We need a robot that tends a press brake: a six-axis arm on a floor track, running along the front of the machine. Our customers can't find people to stand there feeding small blanks all shift. It picks a blank from the stack, holds it by one edge, follows the bend and takes it back. Plan on 120 a year.

The arm carries 20 kg, tool and work together, with the centre up to 70 mm in front of the tool face. The everyday tool holds oily blanks up to 2.5 kg, centre up to 200 mm from the grip, and mustn't let them slip at 2 g. Other tools get swapped in mid-shift with nobody there. I want 1.5 m from the swing axis to the wrist, any heading, half a turn in 1.5 s, and ±0.1 mm repeatability with the carriage standing. The carriage needs 2.8 m of travel at 1.5 m/s. If the control fails at full speed, swing and carriage must still end on something solid. The track gets a strip of floor 5.5 m by 1.2 m, and the whole thing has to stay under 1.2 t.

Customers' tools fit ISO 9409-1-40-4-M6, so that face is fixed. On site there's three-phase 200 V and air at 0.5 to 0.6 MPa. The controller sits in its own cabinet, not your job. Expect oil mist and mill scale everywhere. We're a machine and sheet metal shop: our mills take pieces up to about a metre, and we don't make dies or press tools for runs this small.

The designer's answer:

## What 20 kg at full stretch asks for

At 2 g the payload puts about 400 N on the tool face. The links are 760 mm (lower arm), then 140 mm of offset and 795 mm of forearm. The wrist therefore reaches 150 + 760 + √(140² + 795²) = 1,717 mm from the swing axis. The tool face stands 105 mm beyond the wrist centre, so the payload's centre can be 175 mm from J5.

J2 has the worst static case. The payload gives 20 × 9.81 × 1.74 = 341 N m. The links, at estimated masses, give (34 × 0.38 + 38 × 0.80 + 20 × 1.3 + 6 × 1.6) × 9.81 = 774 N m.

## Main choices

| Question | Taken | Rejected | Why it loses |
|---|---|---|---|
| Track drive | module 3 rack | ball screw | With 28 mm root and 3.2 m between bearings it whirls near 21.9 × 28 × 10⁷ / 3200² = 600 rpm; 1.5 m/s at 20 mm lead needs 4,500 |
| Bed | ten girders, 876 mm long | one 4.4 m frame | Our mills take a metre |
| Girder section | 120 mm tube, 5 mm wall, 15 kg | solid bar, 97 kg | Ten bars add about 820 kg |
| Elbow drive | motor at the elbow | parallel link from the shoulder | The link locks at dead centre; the elbow turns through 235° |
| J6 motor | in the forearm, by belt and mitre gears | behind the tool face | The motor is 60 mm square; the J5 reducer comes to 26.5 mm from the wrist's middle, so the two would collide |

## Torque, axis by axis

Motor figures are rated torque × ratio × 0.8.

| Axis | Needs | Motor gives | Reducer rating |
|---|---|---|---|
| Track | 2,700 N to stop 420 kg in 175 mm | 4.1 × 10 × 0.8 / 0.036 = 911 N; peak 2,700 | 120 N m, sees 97 |
| J1 | about 1,170 N m for the half turn | 8.3 × 120 × 0.8 = 797; peak 1,500 | 1,225 |
| J2 | about 1,120 N m held | 11.5 × 140 × 0.8 = 1,288 | 1,225 |
| J3 | about 360 N m held | 4.1 × 130 × 0.8 = 426 | 412 |
| J4 | about 36 N m | 1.3 × 50 × 0.8 = 52 | 51 |
| J5 | about 37 N m | 0.64 × 80 × 0.8 = 41 | 44 |
| J6 | about 9 N m with the gripper | 0.64 × 50 × 0.8 = 26 | 21 |

That J2 holds without a balancer isn't shown yet: it has under a tenth to spare on estimated masses, before cables and hoses are counted. J1 to J3 use cycloidal reducers, whose own bearings carry the next link from one side. J4 has a separate crossed roller bearing: it sees about 500 N m at 2 g, 300 of it from the payload, and stands 29.5 kN × 0.042 m = 1,240 N m.

## A long straight track from short pieces

Each girder is welded, stress relieved and then milled whole, so weld distortion is cut away. Ten of them are screwed and dowelled to six levelled sleepers. Two 4,400 mm profile rails bridge the joints. Rail and rack are pushed against one milled rib, which keeps them parallel.

## Stopping a runaway

A fixed post would block part of the circle, since the 50 mm lug under the turret has width too. The lug therefore pushes a sliding dog round a curved slot, and J1 gets its full ±180° plus 2.2°. With the masses and levers of the J2 sum, plus turret and motor rotor, the stretched arm has about 200 kg m² and brings ½ × 200 × 3.44² = 1,180 J. A crash damper folds at 28 kN over 40 mm, which takes 1,120 J, and is then replaced. At full load, reach and speed it falls about 5% short. With a tenth more for the estimated masses, and the drive at its peak, the damper must fold over at least 1.1 × 1,180 / (28,000 − 1,500 / 0.23) = 0.060 m. Slot and shelf grow with it; room beside the base's foot screws and the passing lower arm, and enough cable in the J1 loop, are still to be shown.

The carriage has 188 mm between limit switch and buffer. If the drive is dead, the buffer takes ½ × 420 × 1.5² = 473 J. Against a live drive it takes 473 + 2,700 × 0.15 = 878 J, which would bottom one of 800 J, so it is rated for 1,000. The end plate stays 4 mm below the carriage plate; 10 mm higher, it would be struck with 45 mm of buffer left. J2 and J3 end on steel posts under 10 mm of urethane.

## Holding an oily edge

A 63 mm cylinder at 0.5 MPa gives 1,558 N on two pairs of rubber pads, 110 mm apart. At a friction of 0.1 they hold 779 × 0.1 × 2 × 0.110 = 17 N m in the sheet's plane. The blank needs 2.5 × 19.6 × 0.2 = 9.8 N m. Check valves keep the grip if the air fails. They sit at the elbow, though, and a hose worn through beyond them would drop the blank, so the cylinder's closing port has a pilot-operated check valve of its own. This has a hand vent, since the tool leaves the changer with its jaws still under air. A self-locking changer swaps the tool.

## Materials and processes

At 120 a year, sand patterns pay and dies don't.

| Pieces | Material | Process | What it asks of the shape |
|---|---|---|---|
| Girders, sleepers | S235 | saw, weld, mill | stock on feet and rail pads |
| Base, turret, lower arm | ductile iron | sand cast, mill | draft, 3 mm stock on main seats |
| Elbow, forearm, wrist housing, side covers | A356 | sand cast, mill | light, since J2 lifts them |
| Input pinions | 16MnCr5 | turn, hob, harden, grind | run-out behind the teeth |
| J4 hub, trunnion | C45 | turn, drill | seats from few settings |
| Wrist shafts, tool flange, stop dog | 42CrMo4 | turn or mill | |
| Hood and guards | DC01, S235 | laser, bend, some welded | open bends |
| Gripper frame; jaws | 6061-T6; S235 | mill; saw or laser | |
| Gaskets | NBR | cut from sheet | flat faces |

Motors, reducers, bearings, rails, rack, belts, mitre gears, swivel, changer and cylinder are bought.

## Cables through seven moving joints

A chain of 125 mm radius follows the carriage. Round J1 an 820 mm loop rolls between base floor and turret roof. J2 and J3 are each crossed by a coil of about one turn, which opens and closes. The wrist cables pass through J4 in a 16 mm sleeve. Air and switch lines run outside the forearm.

## Building and servicing it

Level the bed, fit the carriage, set the rack mesh, then bolt on the base. The harness goes in as turret, lower arm and elbow are added. Forearm, wrist and tool follow; covers come last. The hood pulls off forwards with the arm in place.

New grease enters J1 to J3 at the carrier and pushes the old out behind the gears. The encoder battery comes out with its hatch. 

## Against the brief

| Target | Verdict |
|---|---|
| 20 kg, 70 mm ahead of the face | not shown yet, even for a tool on the flange itself: before release J2 must be summed again with the links weighed and cables and hoses added; above 1,225 N m it takes a larger drive or a balancer. Swivel and changer are 76 mm long, so a tool on the changer, with its centre 70 mm ahead of that, is limited to about 14 kg by J5. Question to the buyer: will any swapped tool weigh more with its work? 20 kg there asks 20 × 9.81 × 0.251 = 49 N m, which takes a larger J5 drive; with wrist, swivel and changer J4 gets about 52 against its 51, so it must grow too; J2 and J3, then with under a tenth to spare, must be summed again with the heavier drives |
| 2.5 kg blank at 200 mm, 2 g | met: 17 against 9.8 N m; friction to be tested |
| Follows the bend | not shown: the arm's path and speed, with the jaws clear of the press's tools, must be worked out from the customer's press, then tested |
| Unattended tool change | missed so far: the changer is fitted, but the stand that holds the other tools within the arm's reach is still to be designed, and the change to be tested |
| Reach 1.5 m, any heading | met: 1,717 mm, ±180° |
| Half turn in 1.5 s | about 1.4 s at peak torque (200 kg m²); to be tested |
| ±0.1 mm | to be tested |
| Travel 2.8 m at 1.5 m/s | met: 3.2 m; motor at 3,980 of 5,000 rpm |
| Solid ends for swing and carriage | carriage: met on energy, even against a live drive (878 of 1,000 J), but end plate and screws must still be worked out for the buffer's peak force; swing: missed by about 5% at full load, reach and speed (1,180 of 1,120 J), on estimated masses. With its drive still pushing at its peak, the swing is missed by about 27%, since the damper then has only (28,000 − 1,500 / 0.23) × 0.04 = 859 J to spare for the arm; crash to be tested |
| Floor 5.5 × 1.2 m | met: 4.93 × 1.04 m |
| Under 1.2 t | 908 kg by first estimate, about 1,020 kg by the pieces' sizes; to be weighed |
| ISO 9409-1-40-4-M6 | met at the robot's flange; the changer's tool half has its threads on a 50 mm circle, so customers' tools need an adapter there. It is still to be designed, and its length and mass lower the 14 kg |
| 200 V; 0.5 to 0.6 MPa | met: all motors are 200 V types, and the grip is worked out at 0.5 MPa |
| Oil mist and scale | seals, gaskets and rail wipers fitted; to be tested |
| Pieces within a metre on the mill | met: lower arm 986 mm |

These weak spots stay open:

- J2 can lean to 155° from upright, but over hood, chain and rails the arm would strike them first. The controller's zones must end J2 as early as 117° there, and they have to be set at commissioning.
- The J1 loop bends its thickest cable, 9 mm across, on a radius of 90 mm at most, so that cable must be rated for it.
- The outside bundle over J5 is a wear part, plugged at both ends.
- The force on the J2 and J3 stop pads rests on an assumed urethane stiffness and needs a test.
- A jaw has to go under the blank, so the stack must offer each blank with at least 15 mm free below its edge, and 21 mm just outside it for the jaw's screw heads. A flat stack doesn't, so picking from one is missed so far: it needs a stand with a suction cup that lifts the top blank's edge; lifting oily blanks singly is to be tested.

Not yet in the model that follows:

- Longer J1 dampers with their shelf: no release without them.
- Stack stand, tool stand and the adapter for customers' tools: can follow, but before the first robot runs.
- Heavier swapped tools: answer needed before the patterns from turret to wrist are made.

design.py (build123d, millimetres) builds the pieces and their assembly, and ends with product, the parts list, where each made piece names the folder of its shop programs. Its other words: bodies: what moves as one, the first standing still; joins: how the copies of a body hold; joints: a tree, each at 0 in the pose drawn; stops: copies that meet at the end of a range; couples: gears, screws, belts and cables; followers: pushed along until they touch; order: each copy with the way it comes from, and how far; show: about six seconds of the product at work; stands: false if it is held, hung or bolted down; mounted: what a wall, door or bench holds; pushed: stays until it is moved on; yearly: how many are made in a year; spec: the ratings, loads, sizes and flows of such a product; drives: what moves each axis; tools: tool points with their payload; harnesses: wires and cables with their ends, holds and runs, cut to length. Part 1 of 5:

FILE: design.py
"""Press brake tending robot: a six-axis 20 kg arm on a floor track, with tool changer and clamp gripper."""

import math
from bisect import bisect
from collections import defaultdict
from functools import cache
from itertools import accumulate, pairwise
from types import SimpleNamespace as Sizes

from build123d import *


# Axes
BASE_Z = 320  # base face above the floor
SHOULDER_X, SHOULDER_Z = 150, 505
ARM_L, ELBOW_OFFSET, FOREARM_L, FLANGE_L = 760, 140, 795, 105
HOME = 180  # at J1 = 0 the arm points along the track
SWIVEL, LEAN, DIP, ROLL, BEND, TWIST = -35, 14, 52, 62, 69, -33
TRAVEL = (-2500, 700)

# Threads: pitch, clearance hole, counterbore. Screws are class 12.9 and go in with thread locker.
METRIC = {3: (0.5, 3.4, 6.5), 4: (0.7, 4.5, 8), 5: (0.8, 5.5, 10), 6: (1, 6.6, 11), 8: (1.25, 9, 14.5), 10: (1.5, 11, 18), 12: (1.75, 13.5, 20), 16: (2, 18, 32)}
STOCK = 3  # machining stock on castings
PLAY = 0.04  # on a spigot's diameter
SLOT_PLAY = (2, 0.04)  # along and across the slot of a dowel
LEAD = 0.6  # lead-in chamfer
TIGHT = 0.01  # on a shaft under a bearing, k5
SNUG = 0.01  # off a bore round a bearing, M6
WASHER = (15, 8.4, 1.6)  # ISO 7092 for M8, 300 HV
ZERO_PIN = 6  # each axis has two reamed holes that line up at its zero, for the mastering gauge

# Track. Ten like girders, each welded, stress relieved and then milled whole, are screwed and dowelled onto milled sleepers; two that meet share one seat.
GIRDER_PITCH, GIRDERS, BED_X = 880, 5, -900
SLEEPER, SLEEPER_SEAT = (140, 960, 20), 18
SLEEPER_X, SLEEPER_Y = [BED_X + (k - GIRDERS / 2) * GIRDER_PITCH for k in range(GIRDERS + 1)], 110
LEVELLERS = [(-35, -450), (45, -25), (-35, 450)]  # in a sleeper, each with a floor anchor opposite; the middle one carries the rear girder
BEAM, BEAM_L, BEAM_Y = (120, 120, 5), 860, 210
BEAM_CAP, BEAM_CAP_HOLES = (112, 112, 8), 76
BEAM_FOOT, FOOT_BAR, FOOT_SCREWS, FOOT_DOWEL = (60, 186, 22), 25, [(-13, -76), (-13, 76)], [(13, 76)]
BEAM_Z = SLEEPER_SEAT + BEAM_FOOT[2] + BEAM[1] / 2
BED_L = (GIRDERS - 1) * GIRDER_PITCH + BEAM_L + 2 * BEAM_CAP[2]
PAD_L, PAD_W, PAD_T, PAD_BAR, RIB_H = 874, 100, 23, 30, 5
PAD_Z = SLEEPER_SEAT + BEAM_FOOT[2] + BEAM[1] + PAD_T
RAIL_L, RAIL_W, RAIL_H, RAIL_Y = GIRDERS * GIRDER_PITCH, 34, 29, 190  # size 35 profile rail
RAIL_PITCH, RACK_PITCH = 80, 110  # of their screws
BLOCK = (112, 70, 55)
BLOCK_X, BLOCK_HOLES, BLOCK_SUNK = 240, 50, 8.5
MODULE, RACK_TEETH, RACK_W, RACK_H = 3, 410, 30, 30
RACK_L = RACK_TEETH * MODULE * math.pi
RACK_Y, RACK_SCREW = -257, 17  # pitch line; screws behind it
RIB_Y = (RAIL_Y + RAIL_W / 2, MODULE - RACK_Y - RACK_W)  # its flanks, for the rail and for the back of the rack
MESH_PLAY, MESH_TRAVEL = 0.06, 1.5  # backlash as set; how far the gearbox slides each way to set it
DRIVE_X, DRIVE_TEETH, DRIVE_SHAFT = 125, 24, 25
DRIVE_Y = RACK_Y - MODULE * DRIVE_TEETH / 2
RACK_X = DRIVE_X - 95 * MODULE * math.pi
END_PLATE, TONGUE = (540, 155, 20), (180, 210)  # the guide blocks slide on over its shoulders, and the carriage plate over its tongue
# 420 kg at 1.5 m/s: the drive stops them in 175 mm, and 188 lie between the limit switch and the buffer, which takes all 470 J if the drive fails, and 880 J against a live drive.
BUFFER_D, BUFFER_L, BUFFER_Z, BUFFER_STUD = 100, 150, 180, 18
STRIKER, STRIKER_X, STRIKER_SCREWS = (50, 120, 100), 225, [(0, -40), (0, 0), (0, 40)]
FLAG = (300, 30, 15)
SWITCH_Y, FLAG_LEAD = 252, 10  # the limit switch trips this far beyond the travel
CRASH = BED_X + BED_L / 2 - STRIKER_X - STRIKER[0] / 2  # the carriage's place with the buffer squeezed to nothing; chain and tray reach beyond it
TRAY = (2280, 190, 45, 3)
TRAY_X, CHAIN_X, CHAIN_Y = 620, 600, 400  # CHAIN_X: the moving end, far enough behind the plugs for the cables to swing in
TRAY_SCREWS = SLEEPER_X[3:]

# Carriage
PLATE_X, PLATE_Y, PLATE_T, BLOCK_SEAT = 295, (-425, 265), 25, 4
PLATE_Z = PAD_Z + BLOCK[2] + PLATE_T - BLOCK_SEAT
RISER = (60, 390, BASE_Z - PLATE_Z)
RISER_SCREWS, RISER_DOWELS, DOWEL_Y = [-110, 0, 110], [-80, 80], 130
HOOD_X, HOOD_T = 300, 2
HOOD = [(-430, 200), (-430, 276), (-236, 470), (60, 470)]  # y, z of its outside
PALE_X = 200
PALE = [(-445, 200), (-445, 330), (-337, 438), (-255, 438)]
BRACKET = (40, 44, 110, 5)  # width, foot, height, thickness
HOOD_SCREW_Z, PALE_SCREW_Z = 356, 334
BRACKETS = [(-HOOD_X, 16), (-HOOD_X, -290), (HOOD_X, -190), (HOOD_X, -290), (-PALE_X, -381), (PALE_X, -381)]
GUARD_X, GUARD_W, GUARD_T, GUARD_Y, GUARD_Z = 272, 54, 8, (-24, 170), 555
SHIELD_W, SHIELD_Y, SHIELD_Z = 92, (DRIVE_Y - 45, RACK_Y - 7), (PAD_Z - 14, PLATE_Z - PLATE_T - HOOD_T)  # round the track pinion
TOW_POST, TOW_AT, TOW_T = (50, 60, 60), (180, 233), 12
TOW_Z = PLATE_Z + TOW_POST[2]
CHAIN_END, CHAIN_SCREWS = (40, 180, 46), [(0, -83), (0, 83)]
CHAIN_R, CHAIN_LINK, CHAIN_SECTION = 125, 66, (153, 46, 1.5)
CHAIN_L = CHAIN_LINK * (1 + math.ceil((CHAIN_X + CRASH - TRAY_SCREWS[0] + math.pi * CHAIN_R + CHAIN_END[0]) / CHAIN_LINK))  # one link to spare
LANES, SEPARATORS = {"Signal": -54, "Power": 2, "Carriage": 56}, (-33, 36.5)  # the lines lie side by side in three lanes
MESH_BLOCK, MESH_BLOCK_SCREWS, MESH_SCREW_Z = (50, 16, 25), [(-16, 0), (16, 0)], 15
GEARBOX = Sizes(flange=130, thick=20, holes=108, pilot=80, axis=105, motor=-85, ratio=10)

# Base and turret
FOOT, FOOT_T, FOOT_HOLES = 375, 25, 335
BASE_R, BASE_H, BASE_WALL = 212, 186, 9
BOX_X, BOX_W, BOX_H, PANEL_Z = 255, 238, 146, 68  # connector box
PANEL, WINDOW = (230, 128, 4), (202, 100)
PANEL_SCREWS = [(x, y) for x in (-108, -28, 44, 108) for y in (-57, 57)]
# The J1 stop, on a curved shelf at the back of the base: a lug under the turret passes over two crash dampers and pushes a dog round a slot onto one, 2.2 degrees beyond +-180.
SHELF = Sizes(r=256, under=90, top=114, inside=215, corner=9, rib=13, ear=25, ear_r=243, ears=149)  # the lower arm passes outside it, even with its own stop squeezed
DOG_R, DOG_PLAY, DOG_LIFT = 230, 0.2, 1.5  # its arc; play in the slot, and over the keeper
DOG_SOLE, DOG_H, DOG_NOSE = (64, 28, 6), 54, (20, 20)  # the nose, which the lug meets, is narrower than the sole
DOG_TONGUE, DOG_SLOT_TURN = (6, 16), 28  # degrees each way and the slot's width; the slot's degrees each way
DOG_LEAD, DOG_TRAVEL = 9, 11.2  # degrees from the lug's middle to the dog's as it is pushed, and from the slot's middle to each damper
DAMPER = Sizes(d=28, length=66, stud=14, z=136, turn=DOG_LEAD + DOG_TRAVEL)
LUG, LUG_Y, LUG_NOTCH, LUG_GRIP, LUG_SCREWS = (50, 18, 35), 226, 10, 24, [(x, 0) for x in (-16, 0, 16)]  # the notch takes the push, and the outer M8 13 kN
LUG_PLAY = 0.4  # on its sawn length
DAMPER_FOOT = DAMPER.length - LUG[0] / 2  # along the damper, from where it touches the dog's arc
KEEPER, KEEPER_SCREWS = (8, 26, 10), [(x, 1) for x in (-21, 21)]  # degrees each way, width, thickness
DRAIN_PIPE, DRAIN_R, DRAIN_TURN, DRAIN_Z = (12, 7, 103), 211, 218, 152.5  # from the floor of J1's grease pot, across the cable ring where the loop's bend never comes
J1_ZERO, DRAINS = (-200, -107), [(0, -180), (0, 180)]
J1_Z = 225  # face of the J1 carrier
DISC_R, DISC_Z, STEP_R, STEP_Z = 235, (178, 210), 192, 240
RIM_FLAT = Sizes(r=230, turn=-32, lean=12)  # on the disc, where the lower arm passes
TUB_X, TUB_R, TUB_Z, TUB_WALL = 44, 146, 368, 10
LIP = Sizes(x=134, y=12, r=90, top=360)  # on the tub, under the shoulder
CHEEK_R, CHEEK_Y, RIM_Y = 128, (-98, -70), -20
J2_Y, J3_Y = -95, -45  # faces of the carriers
LOOP_R, LOOP_FLOOR, LOOP_ROOF, OUTLET = 162, 16, 226, (-150, 0)  # cable loop round J1
OUTLET_SCREWS, TURRET_EARTH = [(0, -36), (0, 36)], (-122, 68)
JACK_HOLES = [(177, -143), (-177, 143), (177, 143), (-177, -143)]
FIXED_CLIP, MOVING_CLIP = 120, 120  # degrees round base and turret
LOOP_L, HANGER_R, HANGER_TOE = 820, 142, 12  # the loop's upper run draws in against the reducer, so its hanger stands there and points inward
SHOULDER_STOPS = [(112, 331), (57, 358)]
STOP_D, STOP_L, STOP_PAD = 32, 54, 10  # met 1 to 5 degrees beyond the ranges of J2 and J3
STOP_FOOT, STOP_SUNK = 48, 6  # the foot is let into its casting
TOWER = (-140, 130, 42, 304)  # x, y, radius, top

# Lower arm: along, rear, front, outside, inside, fullness, parting
ARM_MID, ARM_WALL = -136, 7
ARM_ROWS = [(*row, ARM_MID) for row in [
    (-82, -82, 82, -231, -122, 4), (40, -82, 82, -231, -122, 4), (135, -76, 80, -226, -120, 4), (207, -58, 76, -212, -114, (5, 4)),
    (330, -53, 74, -198, -108, (5, 4)), (457, -51, 73, -190, -104, (5, 4)), (515, -43, 76, -186, -103, (5, 4)), (620, -42, 82, -180, -90, (5, 4)),
    (690, -62, 83, -176, -84, 4), (745, -80, 80, -176, -84, 4), (840, -80, 80, -176, -84, 4)]]
HUB_R = (126, 100)
CAP_Y, CAP_D, CAP_BORE, CAP_SCREWS = (-232, -177), 140, 104, 122
ARM_WINDOWS = [(11, 245, 28, 40), (9, 458, 26, 46)]
ARM_POCKETS = [(42, 538, -110), (-8, 538, -110), (44, 608, -102), (-6, 608, -102)]  # x, z, floor
ARM_BOSSES = [(57, -112, 189), (-40, -111, 222), (-31, -103, 486)]  # spare fixings, blanked by screws
ARM_PAD, ARM_PAD_AT = (56, 24), (-4, -114, 172)  # the flat above the shoulder
ARM_EARTH, ARM_CLIPS = (24, -202, 370), [(4, -216, 260), (4, -195, 520)]  # on its outer face

# Elbow housing: along, under, over, near side, far side, fullness, parting
ELBOW_ROWS = [(*row, 0) for row in [
    (-112, 40, 200, -56, 56, 4), (-70, 0, 204, -62, 62, 4), (0, -40, 205, -68, 63, 4), (60, -48, 205, -70, 63, 3.5),
    (108, -10, 204, -68, 63, 3), (146, 32, 204, -66, 63, 2.6), (184, 59, 205, -65, 65, 2.3), (222, 75, 205, -65, 65, 2)]]
ELBOW_WALL, BARREL_R, BARREL_Y, BOSS_R, BOSS_Y, MOTOR_WELL = 7, 105, (-66, 62), 74, 95, 122
HUMP = (-122, -6, 70, 297, 52)  # rear, front, under, top, half width
HATCH, HATCH_Z = (86, 184, 3), 194
HATCH_SCREWS = [(x, y) for x in (-36, 36) for y in (-76, 0, 76)]
NOSE_X, J4_X, NECK_X = 219, 196, 234.5
J4_BEARING = Sizes(outside=120, race=84, bore=55, width=15, sunk=5.4)
NECK_FLANGE, NECK_PILOT, NECK_SCREWS = (120, 12), (80, 4), (104, 8, 22.5)
VALVE_Z = 208
ELBOW_INLET, TOOL_OUTLET = (100, 78), (-66, 180)
ELBOW_STOPS = [(153, 80), (20, 158)]
ELBOW_BOSSES, ELBOW_SIDE = [(42, 69, 155), (68, 69, 155)], 65  # spare fixings, blanked by screws
ELBOW_EARTH = (-31, -14, 262)
TWIST_CLAMPS = (-58, 372)  # the wrist harness is clamped on the axis at both sides of J4

# Forearm: along, width, height, corner radius
NECK_D = 88
FOREARM_ROWS = [(345, 82, 82, 40), (365, 87, 85, 38), (382, 96, 87, 31), (398, 108, 89, 20), (412, 114, 90, 10), (430, 114, 91, 7), (850, 114, 105, 7)]
SIDE_Y, FORK_GAP, FORK_R, CROTCH_X = 54, 78, 52, 716
PULLEY_TEETH, PULLEY_D, PULLEY_Y, PULLEY_W, BELT_W = 24, 37.06, 61, 12, 9  # HTD 5M
GROOVE = Sizes(depth=2.16, root=1.6, flank=6, tip=0.48)  # ISO 13050 H5M
BELTS = {1: 190, -1: 315}  # centre distances on the J5 side and the J6 side
COVER_H, COVER_WALL = 24, 3.5
GASKET_T, GASKET_GAP = 1, 0.8  # as cut and as squeezed
COVER_SCREWS = {1: [(-257, 0), (-66, 42), (-66, -42)], -1: [(-382, 0), (-220, 39), (-220, -39), (-66, 42), (-66, -42)]}
CONDUIT_POSTS, POST_H = {1: [(-128, 6)], -1: []}, 30
MOTOR_PLATE = (108, 62, 4)
PLATE_SCREWS = [(x, y) for x in (-46, 46) for y in (-25, 25)]
SERVICE, SERVICE_OPENING, SERVICE_X, SERVICE_Z = (114, 70, 2), (92, 48), (406, 527), 49  # windows over the wrist motors' plugs
SERVICE_SCREWS, FOREARM_EARTH = [(x, y) for x in (-35, 35) for y in (-29.5, 29.5)], (376, 17, -19)
SHAFT_D = 60  # the trunnion, for a 6812 bearing
WRIST_R, WRIST_Y, WRIST_BORE, J6_X, J6_ZERO = 45, 37, 42, 60, 94
MITRE = Sizes(module=1.25, teeth=20, bore=8, back=21, shim=0.3, key=(8, 2), key_z=15.8, screw_z=17.5)  # the shim is picked for 0.03 to 0.06 of backlash
DRIVE_PINS, PIN_SUNK = {"J5": (-25, 0), "J6": (-18.5, 0)}, 5
PIN_PROUD = PIN_SUNK - 0.5  # out of the piece that it is pressed into, clear of the floor of the reducer's hole
WRIST_WALL, CLAMP_RING_T = 21, 2  # inside of the wall on the J5 output

# Bought drives
SERVOS = {
    "J1": Sizes(side=130, corner=165, circle=145, screw=8, pilot=110, flange=12, shaft=22, out=40, key=6, tip=5, frame=120, brake=45, cap=40, hollow=0, plugs="round"),
    "J2": Sizes(side=130, corner=165, circle=145, screw=8, pilot=110, flange=12, shaft=22, out=40, key=6, tip=5, frame=150, brake=45, cap=40, hollow=0, plugs="round"),
    "Middle": Sizes(side=90, corner=111, circle=100, screw=6, pilot=80, flange=10, shaft=16, out=32, key=5, tip=5, frame=115, brake=40, cap=35, hollow=0, plugs="leads"),
    "J4": Sizes(side=72, corner=90, circle=80, screw=4, pilot=60, flange=6, shaft=28, out=20, key=4, tip=0, frame=62, brake=26, cap=22, hollow=22, plugs="leads"),
    "Wrist": Sizes(side=60, corner=80, circle=70, screw=4, pilot=50, flange=6, shaft=11, out=19, key=4, tip=0, frame=52, brake=24, cap=20, hollow=0, plugs="flat"),
}
SERVOS["Track"] = Sizes(**{**vars(SERVOS["Middle"]), "plugs": "round"})
LARGE = Sizes(flange=244, circle=224, screw=10, case=204, carrier=176, inner=140, bolt=12, bearing=(160, 190), crank=45, pin=20, module=1.25, hub=36, groups=(0, 180), spread=(-30, -10, 10, 30))
SMALL = Sizes(flange=190, circle=173, screw=8, case=156, carrier=132, inner=100, bolt=8, bearing=(118, 144), crank=34, pin=14, module=1, hub=27, groups=(0, 90, 180, 270), spread=(-22, 0, 22))
J3_DOWEL = polar(59, 34)  # with twelve M8 at 16 kN: 1440 N m by friction, 130 MPa under their washers
CYCLOIDS = {"J1": (LARGE, 18, 54, "J1"), "J2": (LARGE, 16, 56, "J2"), "J3": (SMALL, 16, 52, "Middle")}  # size, pinion, crank gear, motor
RING_PINS, MOTOR_WALL, SPIGOT = 40, 30, 4
CASE_FLANGE, CASE_L, GEAR_Z, GREASE_ROOM = (15, 35), 60, (59.3, 69), 77  # depths from the carrier's face
WAVES = {
    "J4": Sizes(flange=116, face=(0, 8), circle=105, count=8, pilot=90, body=(-28, 0), output=74, cup=30, top=8, taps=(65, 8, 5), bore=28),
    "J5": Sizes(flange=90, face=(-6, 0), circle=80, count=6, pilot=70, body=(0, 24), output=58, cup=23, top=27.5, taps=(31, 8, 5), bore=0),
    "J6": Sizes(flange=72, face=(0, 22), circle=62, count=6, pilot=48, body=(-3, 0), output=48, cup=19, top=30, taps=(15, 4, 5), bore=8),
}

# Tool, along the flange's axis
SWIVEL_L, CHANGER_L, TOOL_D = 34, (24, 18), 70
FRAME = Sizes(back=-36, post=(30, 50), front=114, sides=(-34, 98), foot=12)
CYLINDER, CYLINDER_BORE, CYLINDER_SCREWS, CYLINDER_SUNK = (76, 104, 44), 63, (40, 80), 5.5  # behind the frame, beside the changer
SLIDE, SLIDE_TOP, GUIDE_RODS = (100, 24, 8), 23, [(0, -41), (0, 41)]
JAW_AT, JAW_BAR, JAW_T, JAW_STROKE = (76, 34), (45, 130), 10, 10  # the cylinder stands midway between the pads
GRIP_PAD, GRIP_PADS = (40, 20, 5), [(0, -55), (0, 55)]
PART = (240, 130, 1.5)
BUNDLES = {"Arm": 20, "User": 11, "Loop": 26, "Tool": 17, "Conduit": 42.5, "Carriage": 20, "Power": 33.5, "Signal": 28}  # what the clips close on
GLANDS = {"Arm": 32, "User": 25}  # their threads
SADDLE, SADDLE_EYE, SADDLE_SCREWS = (54, 24, 7), 18, [(-20, 0), (20, 0)]
# The harness crosses J2 and J3 as a coil of about one turn round the axis, which opens and closes
CAP_SADDLE, CAP_TURNS, COIL_PITCH = (-42, 0), (45, -90), 50
J2_COIL, J3_COIL = Sizes(x=55, z=445, length=640), Sizes(reach=75, length=700)  # where each is clamped: on the turret, and from the elbow's inlet
HORN_W, HORN_T, HORN_SCREWS = 60, 5, [(-16, -150), (16, -150)]  # the brackets that hold those ends
BOARD, BOARD_HOLES = (48, 88, 1.6), [(x, y) for x in (-19, 19) for y in (-39, 39)]
BOARD_X, CELL_X, UNION = -73, -5, (-28, 0)
SOCKETS = {"Power": (12, 103), "Signal": (76, 83)}  # place and screw pitch of the bulkhead housings, sizes 16 B and 10 B
LID, LID_OPENING, LID_SCREWS = (64, 110, 3), (52, 92), [(x, y) for x in (-18, 18) for y in (-50.5, 50.5)]  # battery hatch


# ---------------------------------------------------------------- features
X, Y, Z = Vector(1, 0, 0), Vector(0, 1, 0), Vector(0, 0, 1)
UP, DOWN = (Align.CENTER, Align.CENTER, Align.MIN), (Align.CENTER, Align.CENTER, Align.MAX)
CENTRE = [(0, 0)]


def facing(way, x=0, y=0, z=0):
    """The plane through a point that looks along way. Its own x is the piece's x, or y where it looks along x."""
    return Plane((x, y, z), x_dir=Y if abs(way.X) > 0.9 else X, z_dir=way)


def polar(r, degrees):
    return r * math.cos(math.radians(degrees)), r * math.sin(math.radians(degrees))


def ring(d, count, start=0):
    return [polar(d / 2, start + 360 * k / count) for k in range(count)]


def square(dx, dy, x=0, y=0):
    return [(x + i * dx / 2, y + j * dy / 2) for i, j in ((-1, -1), (1, -1), (1, 1), (-1, 1))]


def spaced(length, pitch):
    """Places at even steps along a length, half a step from each end."""
    return [(k + 0.5) * pitch - length / 2 for k in range(round(length / pitch))]


def noted(part, kind, plane, **sizes):
    """Keeps a machined feature's sizes with the piece, for its program."""
    vars(part).setdefault("cuts", []).append(Sizes(kind=kind, plane=plane, **sizes))


def finished(part):
    shape = part.part
    shape.cuts = vars(part).get("cuts", [])
    return shape


def spun(outline, plane=Plane.XY):
    """A solid of revolution about the plane's z from corners (r, z) or (r, z, fillet radius)."""
    with BuildSketch(Plane.XZ) as half:
        Polygon(*[corner[:2] for corner in outline], align=None)
        for r, z, radius in [corner for corner in outline if len(corner) == 3]:
            fillet(half.vertices().sort_by_distance((r, z, 0))[0], radius)
    return plane * Solid.revolve(half.sketch.face(), 360, Axis.Z)


def turned(part, outline):
    """The turned body of a piece."""
    add(spun(outline))
    noted(part, "turn", Plane.XY, outline=outline)


def hollowed(plane, points, outline):
    cutter = spun(outline)
    add([plane * Pos(*point) * cutter for point in points], mode=Mode.SUBTRACT)


def face(part, plane, width, length, stock=STOCK):
    """Mills off what stands above the plane."""
    with Locations(plane):
        Box(width, length, stock + 1, align=UP, mode=Mode.SUBTRACT)
    noted(part, "face", plane, width=width, length=length, above=stock)


def notch(part, plane, width, length, depth):
    """An open step of this width along the plane's x; the plane is its floor."""
    with Locations(plane):
        Box(width, length, depth + 0.1, align=UP, mode=Mode.SUBTRACT)
    noted(part, "step", plane, width=width, length=length, above=depth)


def bore(part, plane, d, depth, cored=0, lead=LEAD, above=0):
    """A round seat with a flat floor and a lead-in; cored is the hole that is there before."""
    mouth = [(d / 2, -lead), (d / 2 + lead, 0)] if lead else []
    hollowed(plane, CENTRE, [(0, -depth), (d / 2, -depth), *mouth, (d / 2 + lead, above + 0.01), (0, above + 0.01)])
    noted(part, "bore", plane, d=d, depth=depth, cored=cored, lead=lead, above=above)


def drill(part, plane, points, d, depth, above=0, kind="drill", through=True):
    """Plain holes. kind: "drill", "ream", or "sink" for a flat-bottomed counterbore."""
    point = 0.3 * d if kind == "drill" and not through else 0
    hollowed(plane, points, [(0, -depth - point), (d / 2, -depth), (d / 2, above), (0, above)])
    noted(part, kind, plane, points=points, d=d, depth=depth, above=above, through=through)


def counterbore(part, plane, points, size, depth, sunk=None, above=0):
    """Clearance holes for cap screws, with their heads sunk."""
    drill(part, plane, points, METRIC[size][2], size + 1 if sunk is None else sunk, above, "sink")
    drill(part, plane, points, METRIC[size][1], depth)


def tap(part, plane, points, size, depth, through=False, pitch=None, above=0):
    """Tapped holes; a blind one is drilled three pitches deeper."""
    pitch = pitch or METRIC[size][0]
    core, floor = round(size - pitch + 0.01, 1), depth + 3 * pitch
    foot = [(0, -depth)] if through else [(0, -floor - 0.18 * core), (core / 2, -floor), (core / 2, -depth)]
    hollowed(plane, points, [*foot, (size / 2, -depth), (size / 2, above), (0, above)])
    noted(part, "tap", plane, points=points, d=size, pitch=pitch, core=core, depth=depth, through=through, above=above)


def keyseat(part, plane, length, width, depth):
    with BuildSketch(plane) as slot:
        SlotOverall(length, width)
    extrude(slot.sketch, -depth, mode=Mode.SUBTRACT)
    noted(part, "slot", plane, length=length, width=width, depth=depth, above=0)


def dowel_slot(part, plane, point, pivot, d, depth):
    """A blind slot for a dowel that only clocks the piece. It points at the pivot, the dowel or spigot that locates it."""
    mouth, (along, across) = plane.from_local_coords(point), SLOT_PLAY
    keyseat(part, Plane(mouth, x_dir=plane.from_local_coords(pivot) - mouth, z_dir=plane.z_dir), d + along, d + across, depth)
    part.cuts[-1].fits = True


def zero_hole(part, plane, depth=8, through=False):
    """One of an axis's two mastering holes."""
    drill(part, plane, CENTRE, ZERO_PIN, depth, above=1, kind="ream", through=through)
    part.cuts[-1].zero = True


def keyway(d, key, z0, z1, spare=0.2, mode=Mode.SUBTRACT):
    """A DIN 6885 keyway toward +x in a bore, or with Mode.ADD the key on its shaft."""
    with Locations((d / 2 - 1, 0, z0)):
        Box(1 + 0.4 * key + spare, key - (0.02 if mode == Mode.ADD else 0), z1 - z0, align=(Align.MIN, Align.CENTER, Align.MIN), mode=mode)


def tube(outside, inside, z0, z1, mode=Mode.ADD):
    add(spun([(inside / 2, z0), (outside / 2, z0), (outside / 2, z1), (inside / 2, z1)]), mode=mode)


def boss(plane, d, height, radius=2):
    """A drafted round boss whose top lies in the plane."""
    return spun([(0, -height), (d / 2 + 0.05 * height, -height), (d / 2, 0, radius), (0, 0)], plane)


def toothed(module, teeth, backlash):
    """The face of an involute spur gear, 20 degrees, with a tooth on +x."""
    pitch = module * teeth / 2
    base, root, tip = pitch * math.cos(math.radians(20)), pitch - 1.25 * module, pitch + module
    involute = lambda r: math.degrees(math.tan(math.acos(base / r)) - math.acos(base / r))
    half = lambda r: 90 / teeth - math.degrees(backlash / 2 / pitch) + involute(pitch) - involute(r)
    start = max(base, root)
    radii = (start, (start + tip) / 2, tip)
    with BuildSketch() as gear:
        with BuildLine():
            for k in range(teeth):
                middle = 360 * k / teeth
                for side in (-1, 1):
                    ThreePointArc(*[polar(r, middle + side * half(r)) for r in radii])
                    if root < base:
                        Line(polar(root, middle + side * half(base)), polar(base, middle + side * half(base)))
                Line(polar(tip, middle - half(tip)), polar(tip, middle + half(tip)))
                Line(polar(root, middle + half(start)), polar(root, middle + 360 / teeth - half(start)))
        make_face()
    return gear.sketch


def folded(part, corners, thickness, width, radius=None):
    """Sheet bent about lines along x; the inside radius is one thickness unless given. corners: y, z of one face; the metal lies to their right."""
    points, radius = [Vector(*corner) for corner in corners], radius or thickness
    ways = [(b - a).normalized() for a, b in zip(points, points[1:])]
    normals = [Vector(way.Y, -way.X) for way in ways]
    far = [p + (a + b) * (thickness / (1 + a.dot(b))) for p, a, b in zip(points, normals[:1] + normals, normals + normals[-1:])]
    with BuildSketch(Plane.YZ) as profile:
        Polygon(*points, *far[::-1], align=None)
        for near, other, a, b in zip(points[1:], far[1:], ways, ways[1:]):
            inner, outer = (near, other) if a.cross(b).Z > 0 else (other, near)
            fillet(profile.vertices().sort_by_distance(inner)[0], radius)
            fillet(profile.vertices().sort_by_distance(outer)[0], radius + thickness)
    extrude(profile.sketch, width / 2, both=True)
    noted(part, "fold", Plane.YZ, corners=corners, thickness=thickness, radius=radius)


def pierce(plane, points, d, depth):
    """Holes that the laser cuts, or that a bought part comes with."""
    hollowed(plane, points, [(0, -depth), (d / 2, -depth), (d / 2, 0), (0, 0)])


# ---------------------------------------------------------------- lofted bodies
def section(x, y0, y1, z0, z1, n, mid, slope, side):
    """The outline across X at x: y0 to y1 wide at height mid, z0 to z1 high. n: 2 an ellipse, 3 full, 6 nearly square; (above, below) if they differ. Both halves lean in from mid by slope, the draft."""
    y, half, edges = (y0 + y1) / 2, (y1 - y0) / 2, []
    for high, power in zip((z1 - mid, z0 - mid), n if isinstance(n, tuple) else (n, n)):
        if abs(high) < 1e-6:
            edges.append(Edge.make_line((x, y1, mid), (x, y0, mid)))
            continue
        lean = min(slope * abs(high), 0.6 * half)
        turns = [k * math.pi / 400 for k in range(401)]
        rise = [abs(math.sin(t)) ** (2 / power) if 0 < k < 400 else 0 for k, t in enumerate(turns)]
        fine = [Vector(x, y + (half - lean * r) * math.copysign(abs(math.cos(t)) ** (2 / power), math.cos(t)), mid + high * r) for t, r in zip(turns, rise)]
        run = [0, *accumulate((b - a).length for a, b in zip(fine, fine[1:]))]
        spots = [(bisect(run, s := run[-1] * k / 12) - 1, s) for k in range(1, 12)]
        points = [fine[0], *(fine[i] + (fine[i + 1] - fine[i]) * ((s - run[i]) / (run[i + 1] - run[i])) for i, s in spots), fine[-1]]
        ways = [Vector(0, -lean, way * high).normalized() * (run[-1] / 12) for way in (1, -1)]
        edges.append(Edge.make_spline(points, ways, parameters=list(range(13)), scale=False))
    return Wire([edges[side < 0], Edge.make_line((x, y0, mid), (x, y1, mid))] if side else edges)


def rounded(s, depth, how):
    """Rows that close the end s over depth: a "dome", a barrel about "y" or "z" (which narrows at its tip, for draft), or "flat" with an edge of that radius."""
    x, y0, y1, z0, z1, n, mid = s
    y, out = (y0 + y1) / 2, []
    for f in (0.12, 0.2, 0.3, 0.4, 0.5, 0.6, 0.7, 0.8, 0.87, 0.93, 0.97, 0.99, 1):
        fy, fz = {"dome": (f, f), "y": (1, f), "z": (f, 1 - (1 - f) ** 4 * 1.3), "flat": (1, 1)}[how]
        edge = abs(depth) * (1 - f) * (how == "flat")
        out.append((x + depth * (1 - math.sqrt(1 - f * f)), y + (y0 - y) * fy + edge, y + (y1 - y) * fy - edge, mid + (z0 - mid) * fz + edge, mid + (z1 - mid) * fz - edge, n, mid))
    return out


def even(rows):
    """Rows at even steps, on curves that pass through the given ones and never overshoot them: a loft through uneven sections bulges."""
    flat = [(*r[:5], *(r[5] if isinstance(r[5], tuple) else (r[5], r[5])), r[6]) for r in rows]
    steps = [math.hypot(b[0] - a[0], max(abs(v - u) for u, v in zip(a[1:5], b[1:5]))) for a, b in zip(flat, flat[1:])]
    rates = [[(v - u) / h for u, v in zip(a, b)] for a, b, h in zip(flat, flat[1:], steps)]
    slopes = [rates[0], *([2 * p * q / (p + q) if p * q > 0 else 0 for p, q in zip(a, b)] for a, b in zip(rates, rates[1:])), rates[-1]]
    out, count = [], min(max(round(sum(steps) / 15), 20), 40)
    for i in range(count):
        s, k = i * sum(steps) / (count - 1), 0
        while k < len(steps) - 1 and s > steps[k]:
            s, k = s - steps[k], k + 1
        t, h = s / steps[k], steps[k]
        r = [(1 + 2 * t) * (1 - t) ** 2 * a + t * (1 - t) ** 2 * h * p + t * t * (3 - 2 * t) * b + t * t * (t - 1) * h * q for a, b, p, q in zip(flat[k], flat[k + 1], slopes[k], slopes[k + 1])]
        out.append((*r[:5], (r[5], r[6]), r[7]))
    return out


def laid(rows, wall, start, end, past):
    rows = [(*r[:5], r[5] if len(r) > 5 else 2.5, r[6] if len(r) > 6 else (r[3] + r[4]) / 2) for r in rows]
    if wall:
        slope = lambda k, i: (rows[min(k + 1, len(rows) - 1)][i] - rows[max(k - 1, 0)][i]) / (rows[min(k + 1, len(rows) - 1)][0] - rows[max(k - 1, 0)][0])
        rows = [(r[0], *(r[i] + wall * math.hypot(1, slope(k, i)) * (1 if i % 2 else -1) for i in range(1, 5)), *r[5:]) for k, r in enumerate(rows)]
    for way, how in ((1, start), (-1, end)):
        first, rest = (rows[0], rows[1:]) if way > 0 else (rows[-1], rows[-2::-1])
        first = (first[0] + way * (wall if how else -past * bool(wall)), *first[1:])
        rows = ((rounded(first, way * max(how[0] - wall, 1), how[1]) if how else [first]) + rest)[::way]
    return even(rows)


def body(rows, wall=0.0, start=None, end=None, side=0, past=1.0, draft=1.5, at=Plane.XY):
    """A smooth solid along X through rows (x, y0, y1, z0, z1, n, mid); n and mid may be left off; mid = z0 (a flat bottom) is for solid bodies with square or dome ends only.
    start, end: (depth, "dome", "y", "z" or "flat") closes that end inside the first or last x, round or with an edge radius, and the next row lies further in than depth; None cuts it square and leaves it open.
    With wall: the room inside, which runs past an open end. side: 1 or -1 gives only what lies above or below mid; a room then reaches 1 past it, so that a half shell is the one less the other. at: where X, Y and Z lie."""
    rows = [(*r[:6], r[6] - side * bool(wall)) for r in laid(rows, wall, start, end, past)]
    near = [(rows[max(k - 1, 0)], rows[min(k + 1, len(rows) - 1)]) for k in range(len(rows))]
    steep = [min(math.hypot(1, max(abs(b[1] - a[1]), abs(b[2] - a[2])) / (b[0] - a[0])), 4) for a, b in near]
    return Solid.make_loft([at * section(*r, math.tan(math.radians(draft)) * s, side) for r, s in zip(rows, steep)])


# ---------------------------------------------------------------- castings; the aluminium links are A356-T6 (yield 165 MPa at least), heat-treated by the foundry
def carrier_bolts(size):
    return [polar(size.inner / 2, side + turn) for side in size.groups for turn in size.spread]


def grease_ways(size):
    """Inlet and vent in a carrier's face."""
    return [(x, size.inner / 2 + 6) for x in (-10, 10)]


def carrier_seat(part, plane, size, motor):
    """Both sides of the wall between a cycloidal reducer's carrier and its motor; liquid gasket seals them. The plane is the carrier's face and looks at the motor."""
    back, front = plane.offset(-SPIGOT).reverse(), plane.offset(MOTOR_WALL)
    bore(part, back, size.carrier, SPIGOT, cored=motor.pilot - 2 * STOCK)
    with BuildSketch(front) as seat:
        RectangleRounded(motor.side + 6, motor.side + 6, 25)
    extrude(seat.sketch, STOCK + 1, mode=Mode.SUBTRACT)
    noted(part, "pocket", front, side=motor.side + 6, radius=25, above=STOCK + 1)
    bore(part, front, motor.pilot, MOTOR_WALL + 1, cored=motor.pilot - 2 * STOCK)
    if size is LARGE:
        counterbore(part, front, carrier_bolts(size), size.bolt, MOTOR_WALL, above=STOCK + 1)
    else:  # aluminium takes washers and a dowel
        drill(part, front, carrier_bolts(size), WASHER[0] + 1, size.bolt + 1 + WASHER[2], STOCK + 1, "sink")
        drill(part, front, carrier_bolts(size), METRIC[size.bolt][1], MOTOR_WALL)
        dowel_slot(part, plane.reverse(), (J3_DOWEL[0], -J3_DOWEL[1]), (0, 0), 8, 10)
    tap(part, plane.reverse(), ring(motor.circle, 4, 45), motor.screw, MOTOR_WALL + STOCK, through=True)


def case_seat(part, plane, size):
    """Pilot bore and bolt circle for a cycloidal reducer's case. The plane is the face under its flange."""
    bore(part, plane, size.case, CASE_L - CASE_FLANGE[1] + 2, cored=size.case - 2 * STOCK, lead=1)
    tap(part, plane, ring(size.circle, 12, 15), size.screw, 2 * size.screw + 3)


def stop_seats(part, plane, points, depth, through, above=0):
    for point in points:
        bore(part, plane.shift_origin(plane.from_local_coords(point)), STOP_FOOT, STOP_SUNK, above=above)
    tap(part, plane.offset(-STOP_SUNK), points, 16, depth, through)


def grease_room(plane, size):
    r, step, floor = size.case / 2 - STOCK, CASE_FLANGE[1] - CASE_L, CASE_FLANGE[1] - GREASE_ROOM
    return spun([(0, floor), (r - 8, floor, 5), (r - 7, step), (r - 1, step), (r, 12), (0, 12)], plane)


PEDESTAL = facing(Z, z=J1_Z - CASE_FLANGE[1])
PANEL_FACE = facing(-X, -BOX_X, 0, PANEL_Z)
DOG_SLOT = facing(Z, 0, -DOG_R, SHELF.top)
DAMPER_SEATS = [Plane(Vector(side * DAMPER_FOOT, -DOG_R, DAMPER.z).rotate(Axis.Z, side * DAMPER.turn), x_dir=Z, z_dir=polar(-side, side * DAMPER.turn)) for side in (-1, 1)]
KEEPER_Z = SHELF.under - SHELF.top - DOG_LIFT  # the end of the dog's tongue, from its sole
DRAIN_MOUTH = Plane((*polar(DRAIN_R, DRAIN_TURN), DRAIN_Z), x_dir=Z, z_dir=polar(1, DRAIN_TURN))
CLIP_R = LOOP_R - BUNDLES["Loop"] / 2 - 10.5  # of the screw that clamps the loop to the floor
HANGER_SCREW_R = HANGER_R + LOOP_R - CLIP_R  # outside the loop


def dog_arc(turn, width):
    """A slot's outline on the dog's arc, so many degrees each way from the origin; J1 lies toward +y."""
    with BuildSketch() as outline:
        SlotArc(Pos(0, DOG_R) * Edge.make_circle(DOG_R, start_angle=270 - turn, end_angle=270 + turn), width)
    return outline.sketch


def between_ears(*corners):
    """A plan of the shelf from the corners of one end, each (along the damper, out from J1); the other end is its mirror image."""
    end = [Vector(along, -out).rotate(Axis.Z, DAMPER.turn) for along, out in corners]
    with BuildSketch() as plan:
        Polygon(*[(-p.X, p.Y) for p in end], *end[::-1], align=None)
    return plan.sketch


@cache
def base_body():
    with BuildPart() as part:
        with BuildSketch(Plane.XY.offset(-STOCK)):
            RectangleRounded(FOOT + 2, FOOT + 2, 21)
        extrude(amount=FOOT_T + 2 * STOCK, taper=2)
        add(spun([(0, -STOCK), (BASE_R + 4, -STOCK), (BASE_R, BASE_H, 3), (0, BASE_H)]))
    return part.part


@cache
def base_skin():
    s = SHELF
    with BuildPart() as skin:
        back, relief, pad = DAMPER_FOOT + s.ear + STOCK, DAMPER_FOOT + STOCK / 2, s.inside + s.corner
        extrude(Pos(0, 0, -STOCK) * between_ears((back, 180), (back, 330)), s.ears + STOCK, taper=1.2)  # the shelf of the J1 stop, with an ear at each end
        add(spun([(0, -STOCK), (s.r + 3, -STOCK), (s.r, s.top), (s.ear_r, s.ears, 2), (0, s.ears)]), mode=Mode.INTERSECT)
        bay = between_ears((relief, 190), (relief, pad - 3), (DAMPER_FOOT - STOCK, pad + 1), (DAMPER_FOOT - STOCK, 330))  # each damper stands on a raised pad
        extrude(Pos(0, 0, s.top + STOCK) * bay, s.ears - s.top, taper=-2, mode=Mode.SUBTRACT)
        add(base_body())
        add(boss(PEDESTAL.offset(STOCK), LARGE.flange + 6, 10))
        with BuildSketch(Plane.XY.offset(-STOCK)):
            with Locations((-BOX_X - STOCK + 56, 0)):
                RectangleRounded(118, BOX_W + 6, 8)
        extrude(amount=BOX_H + STOCK, taper=1.2)
        add(grease_room(PEDESTAL, LARGE), mode=Mode.SUBTRACT)
    return skin.part


@cache
def shelf_room():
    """The recess between the two ribs that carry the shelf"""
    with BuildPart() as room:
        rib = DAMPER_FOOT + SHELF.ear - SHELF.rib
        extrude(Pos(0, 0, -STOCK) * between_ears((rib, 190), (rib, 330)), SHELF.under + STOCK)
        fillet(room.edges().group_by(Axis.Z)[-1].filter_by(Axis.X, reverse=True), 12)
        add(spun([(0, -STOCK), (SHELF.r + 6, -STOCK), (SHELF.r + 6, SHELF.under), (0, SHELF.under)]), mode=Mode.INTERSECT)
        add(base_body(), mode=Mode.SUBTRACT)
    return room.part


@cache
def base_rooms():
    """The ring in which the cable loop rolls, with its window, and the hollow under the pedestal"""
    inner, outer, floor = LARGE.flange / 2 + 3.5, BASE_R - BASE_WALL, 14
    with BuildPart() as loop:
        add(spun([(inner + 2, floor, 6), (outer + 2, floor, 16), (outer, BASE_H + 12), (inner, BASE_H + 12)]))
        with BuildSketch(PANEL_FACE.offset(12)):
            RectangleRounded(*WINDOW, 10)
        extrude(amount=-95)
        add(boss(facing(Z, *polar(CLIP_R, FIXED_CLIP), LOOP_FLOOR), 24, 10, 1), mode=Mode.SUBTRACT)
    roof = J1_Z - GREASE_ROOM - 10
    return loop.part, spun([(0, -STOCK - 1), (inner - 8, -STOCK - 1), (inner - 11, roof, 20), (0, roof)])

@cache
def make_base():
    with BuildPart() as part:
        add(base_skin())
        add([*base_rooms(), shelf_room()], mode=Mode.SUBTRACT)
        under = facing(-Z)
        face(part, facing(-Z, -22, -29), 2 * BASE_R + 72, 2 * BASE_R + 70)
        drill(part, under, [(FOOT_HOLES / 2, DOWEL_Y), (-FOOT_HOLES / 2, -DOWEL_Y)], 10, 10, kind="ream", through=False)
        drill(part, under.offset(STOCK), [(x, -y) for x, y in JACK_HOLES], 16, 8 + STOCK, through=False)
        tap(part, under.offset(-8), [(x, -y) for x, y in JACK_HOLES], 8, FOOT_T + STOCK - 8, through=True)
        tap(part, under, [polar(CLIP_R, -FIXED_CLIP)], 6, LOOP_FLOOR, through=True)
        drill(part, under, DRAINS, 12, LOOP_FLOOR)
        face(part, PEDESTAL, LARGE.flange + 12, LARGE.flange + 12)
        case_seat(part, PEDESTAL, LARGE)
        counterbore(part, facing(Z, z=FOOT_T), square(FOOT_HOLES, FOOT_HOLES), 16, FOOT_T, sunk=0, above=STOCK + 1)
        face(part, PANEL_FACE, BOX_W + 12, 2 * (BOX_H - PANEL_Z) + 2, stock=2 * STOCK + 1)
        tap(part, PANEL_FACE, PANEL_SCREWS, 5, 11)
        with BuildSketch(facing(Z, z=SHELF.top)) as bay:  # the shelf's top and both seats in one cut
            add(between_ears((DAMPER_FOOT, 190), (DAMPER_FOOT, 330)))
            Circle(SHELF.inside, mode=Mode.SUBTRACT)
            fillet(bay.vertices().group_by(Axis.Y)[-1], SHELF.corner)
        extrude(bay.sketch, SHELF.ears - SHELF.top, mode=Mode.SUBTRACT)
        noted(part, "bay", facing(Z, z=SHELF.top), inside=SHELF.inside, outside=SHELF.r, corner=SHELF.corner, turn=DAMPER.turn, flank=DAMPER_FOOT, above=SHELF.ears - SHELF.top)
        extrude(DOG_SLOT * dog_arc(DOG_SLOT_TURN, DOG_TONGUE[1]), SHELF.under - SHELF.top - 1, mode=Mode.SUBTRACT)
        noted(part, "arc", DOG_SLOT, radius=DOG_R, turn=DOG_SLOT_TURN, width=DOG_TONGUE[1], depth=SHELF.top - SHELF.under + 1, tongue=False)
        for seat in DAMPER_SEATS:
            tap(part, seat.reverse().offset(SHELF.ear), CENTRE, 8, SHELF.ear, through=True, above=1)
        drill(part, DRAIN_MOUTH.offset(2), CENTRE, DRAIN_PIPE[0] + 0.2, DRAIN_PIPE[2] + 2, through=False)
        drill(part, DRAIN_MOUTH.offset(-DRAIN_PIPE[2]), CENTRE, DRAIN_PIPE[1], 21)
        zero_hole(part, facing(Z, *J1_ZERO, BOX_H))
    return finished(part)


@cache
def make_drain_pipe():
    """New grease goes in at the carrier and drives the old through the reducer, past its gears and out here. The mouth is z = 0."""
    outside, inside, length = DRAIN_PIPE
    with BuildPart() as part:
        tube(outside, inside, -length, 0)
        tap(part, Plane.XY, CENTRE, 8, 10, pitch=1)
    return finished(part)


@cache
def make_stop_dog():
    """Its head is a wedge that lies flat on lug and damper. The lug pushes above the damper; sole and keeper, on both sides of the shelf, keep it upright. The sole stands on z = 0."""
    (length, width, sole), (turn, slot), (nose_w, nose_h) = DOG_SOLE, DOG_TONGUE, DOG_NOSE
    end, step = facing(-Z, z=KEEPER_Z), 26
    with BuildPart() as part:
        Box(length, width, DOG_H, align=UP)
        extrude(dog_arc(turn, slot - DOG_PLAY), KEEPER_Z)
        noted(part, "arc", Plane((0, 0, KEEPER_Z), x_dir=-X, z_dir=-Z), radius=DOG_R, turn=turn, width=slot - DOG_PLAY, depth=-KEEPER_Z, tongue=True)
        tap(part, end, [(x, -y) for x, y in KEEPER_SCREWS], 8, 18)
        for side in (-1, 1):  # each flank is an end of the lug, as it pushes from that side
            middle = Vector(side * (step - LUG[0]) / 2, -DOG_R, sole).rotate(Axis.Z, side * DOG_LEAD) + Y * DOG_R
            notch(part, Plane(middle, x_dir=polar(1, side * DOG_LEAD), z_dir=Z), step, 1.5 * width, DOG_H - sole)
        notch(part, Plane((0, width / 2 - nose_w - step / 2, DOG_H - nose_h), x_dir=Y, z_dir=Z), step, width + 2, nose_h)
    return finished(part)


@cache
def make_crash_damper():
    """A steel cup whose beads start its folds, so that it has no force peak."""
    r, length = DAMPER.d / 2, DAMPER.length
    with BuildPart() as part:
        add(spun([(0, -DAMPER.stud), (4, -DAMPER.stud), (4, 0), (r, 0), (r, length, 1), (0, length)]))
        with Locations(*[(0, 0, length / 2 + z) for z in spaced(48, 12)]):
            Torus(r + 2, 3, mode=Mode.SUBTRACT)
    return part.part


@cache
def make_dog_keeper():
    with BuildPart() as part:
        turn, width, thick = KEEPER
        with BuildSketch() as plan:
            Polygon((0, DOG_R), *[Vector(0, DOG_R) + polar(2 * DOG_R, 270 + side * turn) for side in (-1, 1)], align=None)
            add(dog_arc(turn + 1, width), mode=Mode.INTERSECT)
            fillet(plan.vertices(), 3)
        extrude(amount=thick)
        drill(part, facing(Z, z=thick), KEEPER_SCREWS, METRIC[8][1], thick)
    return finished(part)


@cache
def make_stop_lug():
    with BuildPart() as part:
        Box(*LUG, align=DOWN)
        counterbore(part, facing(-Z, z=-LUG[2]), LUG_SCREWS, 8, LUG[2], sunk=LUG[2] - LUG_GRIP)
    return finished(part)


J1_FACE, J2_FACE = facing(Z, z=J1_Z), facing(Y, SHOULDER_X, J2_Y, SHOULDER_Z)
J1_GREASE, J2_GREASE = (plane.offset(MOTOR_WALL + STOCK) for plane in (J1_FACE, J2_FACE))
J2_INLET = grease_ways(LARGE)[0]  # under the motor
LOOP_SCREW, LUG_SEAT = polar(HANGER_SCREW_R, MOVING_CLIP), facing(-Z, 0, LUG_Y, DISC_Z[0] + LUG_NOTCH)
TURRET_CLIP = (-78, -150, 55)  # x, y of the screw, and the way to the loop


@cache
def turret_disc():
    low, high = DISC_Z
    out, up = polar(1, RIM_FLAT.lean)
    with BuildPart() as disc:
        add(spun([(0, low), (DISC_R, low), (DISC_R - 1, high - 4, 22), (STEP_R + 1, high, 8), (STEP_R, STEP_Z, 16), (0, STEP_Z)]))
        split(bisect_by=Plane((*polar(RIM_FLAT.r, RIM_FLAT.turn), low), z_dir=(*polar(out, RIM_FLAT.turn), up)), keep=Keep.BOTTOM)
    return disc.part


@cache
def turret_skin():
    back, front = CHEEK_Y
    motor = SERVOS["J1"]
    with BuildPart() as tub:
        add(spun([(0, STEP_Z - 10), (TUB_R + 1, STEP_Z - 10), (TUB_R - 2, TUB_Z, 4), (0, TUB_Z)], facing(Z, TUB_X)))
        add(spun([(0, 296), (52, 296), (68, 330, 20), (LIP.r, 336, 4), (LIP.r, LIP.top, 4), (0, LIP.top)], facing(Z, LIP.x, LIP.y)))
        split(bisect_by=facing(Y, y=back + 6))
        add(spun([(0, STEP_Z - 11), (TUB_R - TUB_WALL - 2, STEP_Z - 11), (TUB_R - TUB_WALL - 1, TUB_Z + 1), (0, TUB_Z + 1)], facing(Z, TUB_X)), mode=Mode.SUBTRACT)
    with BuildPart() as cheek:
        with BuildSketch(Plane.XZ.offset(-front)) as web:
            Polygon((-150, 205), (160, 205), (168, 300), (218, 345), (262, 470), (150, 610), (48, 584), (-42, 443), (-112, 292), align=None)
            fillet(web.vertices().sort_by_distance((-42, 443, 0))[0], 400)
        extrude(amount=front - back)
        fillet(cheek.edges().group_by(Axis.Y)[-1] + cheek.edges().group_by(Axis.Y)[0], 7)
        with BuildSketch(Plane.XZ.offset(-RIM_Y + 2)):  # front rib
            SlotCenterPoint((244, 412), (266, 470), 14)
        rib = extrude(amount=RIM_Y - back - 6, mode=Mode.PRIVATE)
        add(rib.fillet(5, rib.edges().group_by(Axis.Y)[-1]))
        seat, rim = MOTOR_WALL + STOCK, RIM_Y - J2_Y
        add(spun([(0, -SPIGOT - STOCK), (CHEEK_R, -SPIGOT - STOCK), (CHEEK_R - 1, rim, 6), (CHEEK_R - 15, rim, 6), (CHEEK_R - 34, seat, 12), (0, seat)], J2_FACE))
        with BuildSketch(J1_FACE.offset(MOTOR_WALL)):  # the J1 motor's way in
            RectangleRounded(motor.side + 32, motor.side + 8, 24)
        extrude(amount=400, mode=Mode.SUBTRACT)
    with BuildPart() as blend:  # the tub's wall runs down onto the tower
        way = Vector(*TOWER[:2]) - X * TUB_X
        with BuildSketch(Plane((TUB_X, 0, 0), x_dir=way, z_dir=way.cross(Z))):
            foot = way.length - TOWER[2] + 12
            Polygon((TUB_R - 6, STEP_Z - 10), (foot, STEP_Z - 10), (foot, TOWER[3] - 8), (TUB_R - 1, TUB_Z - 6), (TUB_R - 6, TUB_Z - 6), align=None)
        extrude(amount=TUB_WALL / 2, both=True)
    with BuildPart() as skin:
        add(turret_disc())
        add(tub.part)
        add(cheek.part)
        add(boss(J1_FACE.offset(MOTOR_WALL + STOCK), motor.corner + 10, 22))
        add(boss(facing(Z, *TOWER[:2], TOWER[3]), 2 * TOWER[2] - 8, TOWER[3] - 200, 6))
        add(blend.part)
    return skin.part


@cache
def turret_room():
    """The hollow underside with the hole for the J1 pinion and the cable outlet"""
    low, hub, r = DISC_Z[0], J1_Z - SPIGOT - STOCK, SERVOS["J1"].pilot / 2 - STOCK
    with BuildPart() as room:
        add(spun([(0, low - 1), (BASE_R + 6, low - 1), (BASE_R + 5, 195, 4), (181, 195, 4), (179, LOOP_ROOF, 4), (101, LOOP_ROOF, 3), (99, hub), (r, hub), (r, 262), (0, 262)]))
        add(boss(facing(Z, *TOWER[:2], TOWER[3] - 12), 50, 105, 8))
        add(spun([(0, 220), (26, 220), (18, 233, 14), (22, 246), (0, 246)], facing(Z, *OUTLET)))
    return room.part


def cheek_hole():
    r = SERVOS["J2"].pilot / 2 - STOCK
    return spun([(0, -12), (r, -12), (r, 40), (0, 40)], J2_FACE)


@cache
def make_turret():
    with BuildPart() as part:
        add(turret_skin())
        add([turret_room(), cheek_hole()], mode=Mode.SUBTRACT)
        bore(part, J1_FACE.offset(-SPIGOT).reverse(), 206, 0, cored=104, lead=0, above=STOCK + 1)
        carrier_seat(part, J1_FACE, LARGE, SERVOS["J1"])
        notch(part, LUG_SEAT, LUG[0] + LUG_PLAY, 26, LUG_NOTCH)
        tap(part, LUG_SEAT, LUG_SCREWS, 8, 18, through=True)
        zero_hole(part, facing(-Z, *J1_ZERO, DISC_Z[0]), 28, through=True)
        back = J2_FACE.offset(-SPIGOT).reverse()
        face(part, back, 2 * CHEEK_R + 4, 2 * CHEEK_R + 4)
        carrier_seat(part, J2_FACE, LARGE, SERVOS["J2"])
        stop_seats(part, facing(-Y, y=CHEEK_Y[0]), SHOULDER_STOPS, CHEEK_Y[1] - CHEEK_Y[0] - STOP_SUNK, True)
        for plane, ways in ((J1_GREASE, grease_ways(LARGE)), (J2_GREASE, [J2_INLET])):
            tap(part, plane, ways, 8, 11, pitch=1)
            drill(part, plane, ways, 4, MOTOR_WALL + STOCK)
        top = facing(Z, z=STEP_Z)
        tap(part, top, [TURRET_CLIP[:2], *((J2_COIL.x + x, y) for x, y in HORN_SCREWS), *((OUTLET[0], y) for x, y in OUTLET_SCREWS)], 6, 15, through=True)
        tap(part, top, [TURRET_EARTH], 8, 15, through=True)
        drill(part, facing(-Z, *LOOP_SCREW, LOOP_ROOF), CENTRE, 6.6, 15)
        zero_hole(part, facing(X, SHOULDER_X + CHEEK_R, -80, SHOULDER_Z))
    return finished(part)


ARM_HUBS = [(facing(Y, 0, J2_Y - CASE_FLANGE[1], 0), LARGE, HUB_R[0]), (facing(Y, 0, J3_Y - CASE_FLANGE[1], ARM_L), SMALL, HUB_R[1])]
CAP_FACES = [facing(-Y, 0, y, z) for y, z in zip(CAP_Y, (0, ARM_L))]
ARM_VENTS = ring(SMALL.circle, 12, 15)[6:]  # bolt holes that go right through
# New grease goes in at the carriers of J2 and J3, and drives the old through the reducers and out behind their gears.
GREASE_PORTS = [facing(-X, *plane.from_local_coords((0.6 - r, 0, -30))) for plane, size, r in ARM_HUBS]


@cache
def arm_skin():
    with BuildPart() as skin:
        add(body(ARM_ROWS, start=(82, "z"), end=(80, "z"), at=Plane.ZX))
        for (plane, size, r), back in zip(ARM_HUBS, (50, 68)):
            parting = ARM_MID - plane.origin.Y
            add(spun([(0, -back), (r - 0.03 * (back + parting), -back, 9), (r, parting), (r - 0.03 * (STOCK - parting), STOCK), (0, STOCK)], plane))
        add([boss(plane.offset(STOCK), CAP_D + 2, height) for plane, height in zip(CAP_FACES, (58, 35))])
        add([boss(facing(Y, *at), 18, 20) for at in ARM_BOSSES])
        add([boss(facing(-Y, *at), 22, 16) for at in (ARM_EARTH, *ARM_CLIPS)])
        with BuildSketch(facing(Y, *ARM_PAD_AT).offset(-10)):
            RectangleRounded(ARM_PAD[0] + 4, ARM_PAD[1] + 4, 7)
        extrude(amount=10, taper=12)
        for x, z, floor in ARM_POCKETS:
            with BuildSketch(facing(Y, x, floor, z)):
                RectangleRounded(38, 56, 8)
            extrude(amount=22, taper=-6, mode=Mode.SUBTRACT)
        add([grease_room(plane, size) for plane, size, r in ARM_HUBS], mode=Mode.SUBTRACT)
    return skin.part


@cache
def arm_room():
    with BuildPart() as room:
        add(body(ARM_ROWS, ARM_WALL, start=(82, "z"), end=(80, "z"), at=Plane.ZX))
        add([spun([(0, -49), (r + 4, -49, 14), (r + 4, 20), (0, 20)], plane) for plane, size, r in ARM_HUBS], mode=Mode.SUBTRACT)
        with BuildSketch(Plane.YZ):  # wall behind the pockets
            Polygon((-95, 485), (-117, 502), (-117, 570), (-109, 580), (-109, 670), (-70, 670), align=None)
        extrude(amount=100, both=True, mode=Mode.SUBTRACT)
        for plane in CAP_FACES:
            add(spun([(0, -16), (CAP_D / 2 - 4, -16), (CAP_D / 2 + 30, -10), (CAP_D / 2 + 30, 0), (0, 0)], plane), mode=Mode.SUBTRACT)
            add(boss(plane.offset(30), CAP_BORE - 10, 50))
        add([boss(facing(-Y, x, y - 20, z), 14, 12) for x, y, z in ARM_BOSSES], mode=Mode.SUBTRACT)
        for x, z, width, length in ARM_WINDOWS:
            with BuildSketch(facing(Y, x, ARM_MID + 8, z)):
                RectangleRounded(width + 1, length + 1, 8)
            extrude(amount=45, taper=2)
    return room.part


@cache
def make_lower_arm():
    with BuildPart() as part:
        add(arm_skin())
        add(arm_room(), mode=Mode.SUBTRACT)
        for plane, size, r in ARM_HUBS:
            bore(part, plane, 2 * r + 2, 0, cored=size.case - 2 * STOCK - 2, lead=0, above=12)
            case_seat(part, plane, size)
        drill(part, ARM_HUBS[1][0], ARM_VENTS, 6.8, 69)
        for plane, turn in zip(CAP_FACES, CAP_TURNS):
            bore(part, plane, CAP_D + 6, 0, cored=CAP_BORE - 8, lead=0, above=STOCK + 1)
            bore(part, plane, CAP_BORE, 5, cored=CAP_BORE - 8)
            tap(part, plane, ring(CAP_SCREWS, 4, 45 + turn), 5, 12)
        for plane in GREASE_PORTS:
            tap(part, plane, CENTRE, 8, 10, pitch=1)
            drill(part, plane, CENTRE, 4, 35)
        for at, size in zip((ARM_EARTH, *ARM_CLIPS), (8, 6, 6)):
            tap(part, facing(-Y, *at), CENTRE, size, 21, through=True, above=1)
        for at in ARM_BOSSES:
            tap(part, facing(Y, *at), CENTRE, 6, 12, above=1)
        zero_hole(part, facing(X, HUB_R[0], ARM_MID - 4))
        zero_hole(part, facing(-X, 1 - HUB_R[1], -92, ARM_L))
    return finished(part)


J3_FACE = facing(Y, y=J3_Y)
NOSE_FACE, HATCH_FACE, VALVE_FACE = facing(X, NOSE_X, 0, ELBOW_OFFSET), facing(-X, HUMP[0], 0, HATCH_Z), facing(Z, 100, 0, VALVE_Z)
INLET_FACE, OUTLET_FACE = facing(-Y, ELBOW_INLET[0], BARREL_Y[0], ELBOW_INLET[1]), facing(Y, TOOL_OUTLET[0], 60, TOOL_OUTLET[1])
VALVE_SCREWS, REGULATOR_SCREWS, ELBOW_CLIP = [(-80, 0), (-12, 0)], [(12, -8), (46, -8)], (72, 6)  # from the pad's middle
ELBOW_STOP_FACE = facing(-Y, y=BARREL_Y[0] - 2)
NOSE_PORTS = [Plane((J4_X + 4, y, ELBOW_OFFSET + z), x_dir=X, z_dir=(0, y, z)) for y, z in (polar(69, -14), polar(69, 14))]  # grease for J4, and its vent
J3_INLET, J3_INLET_DEPTH = J3_FACE.from_local_coords((*grease_ways(SMALL)[1], 0)), 5.5  # a way in the carrier's face, met by a drilling from under the barrel
J3_OUTWARD = (J3_INLET - J3_FACE.origin).normalized()
J3_GREASE = Plane(J3_FACE.origin + J3_OUTWARD * (BARREL_R - 1) + Y * J3_INLET_DEPTH, x_dir=Y, z_dir=J3_OUTWARD)
CLAMP_EYE = (BUNDLES["User"] / 2 + 10.5, BUNDLES["User"] / 2 + 2)
ELBOW_CLAMP = Plane((TWIST_CLAMPS[0], CLAMP_EYE[1], ELBOW_OFFSET - CLAMP_EYE[0]), x_dir=Z, z_dir=-Y)
ELBOW_CLAMP_BACK, CLAMP_SUNK = ELBOW_CLAMP.offset(CLAMP_EYE[1] - ELBOW_SIDE).reverse(), 8
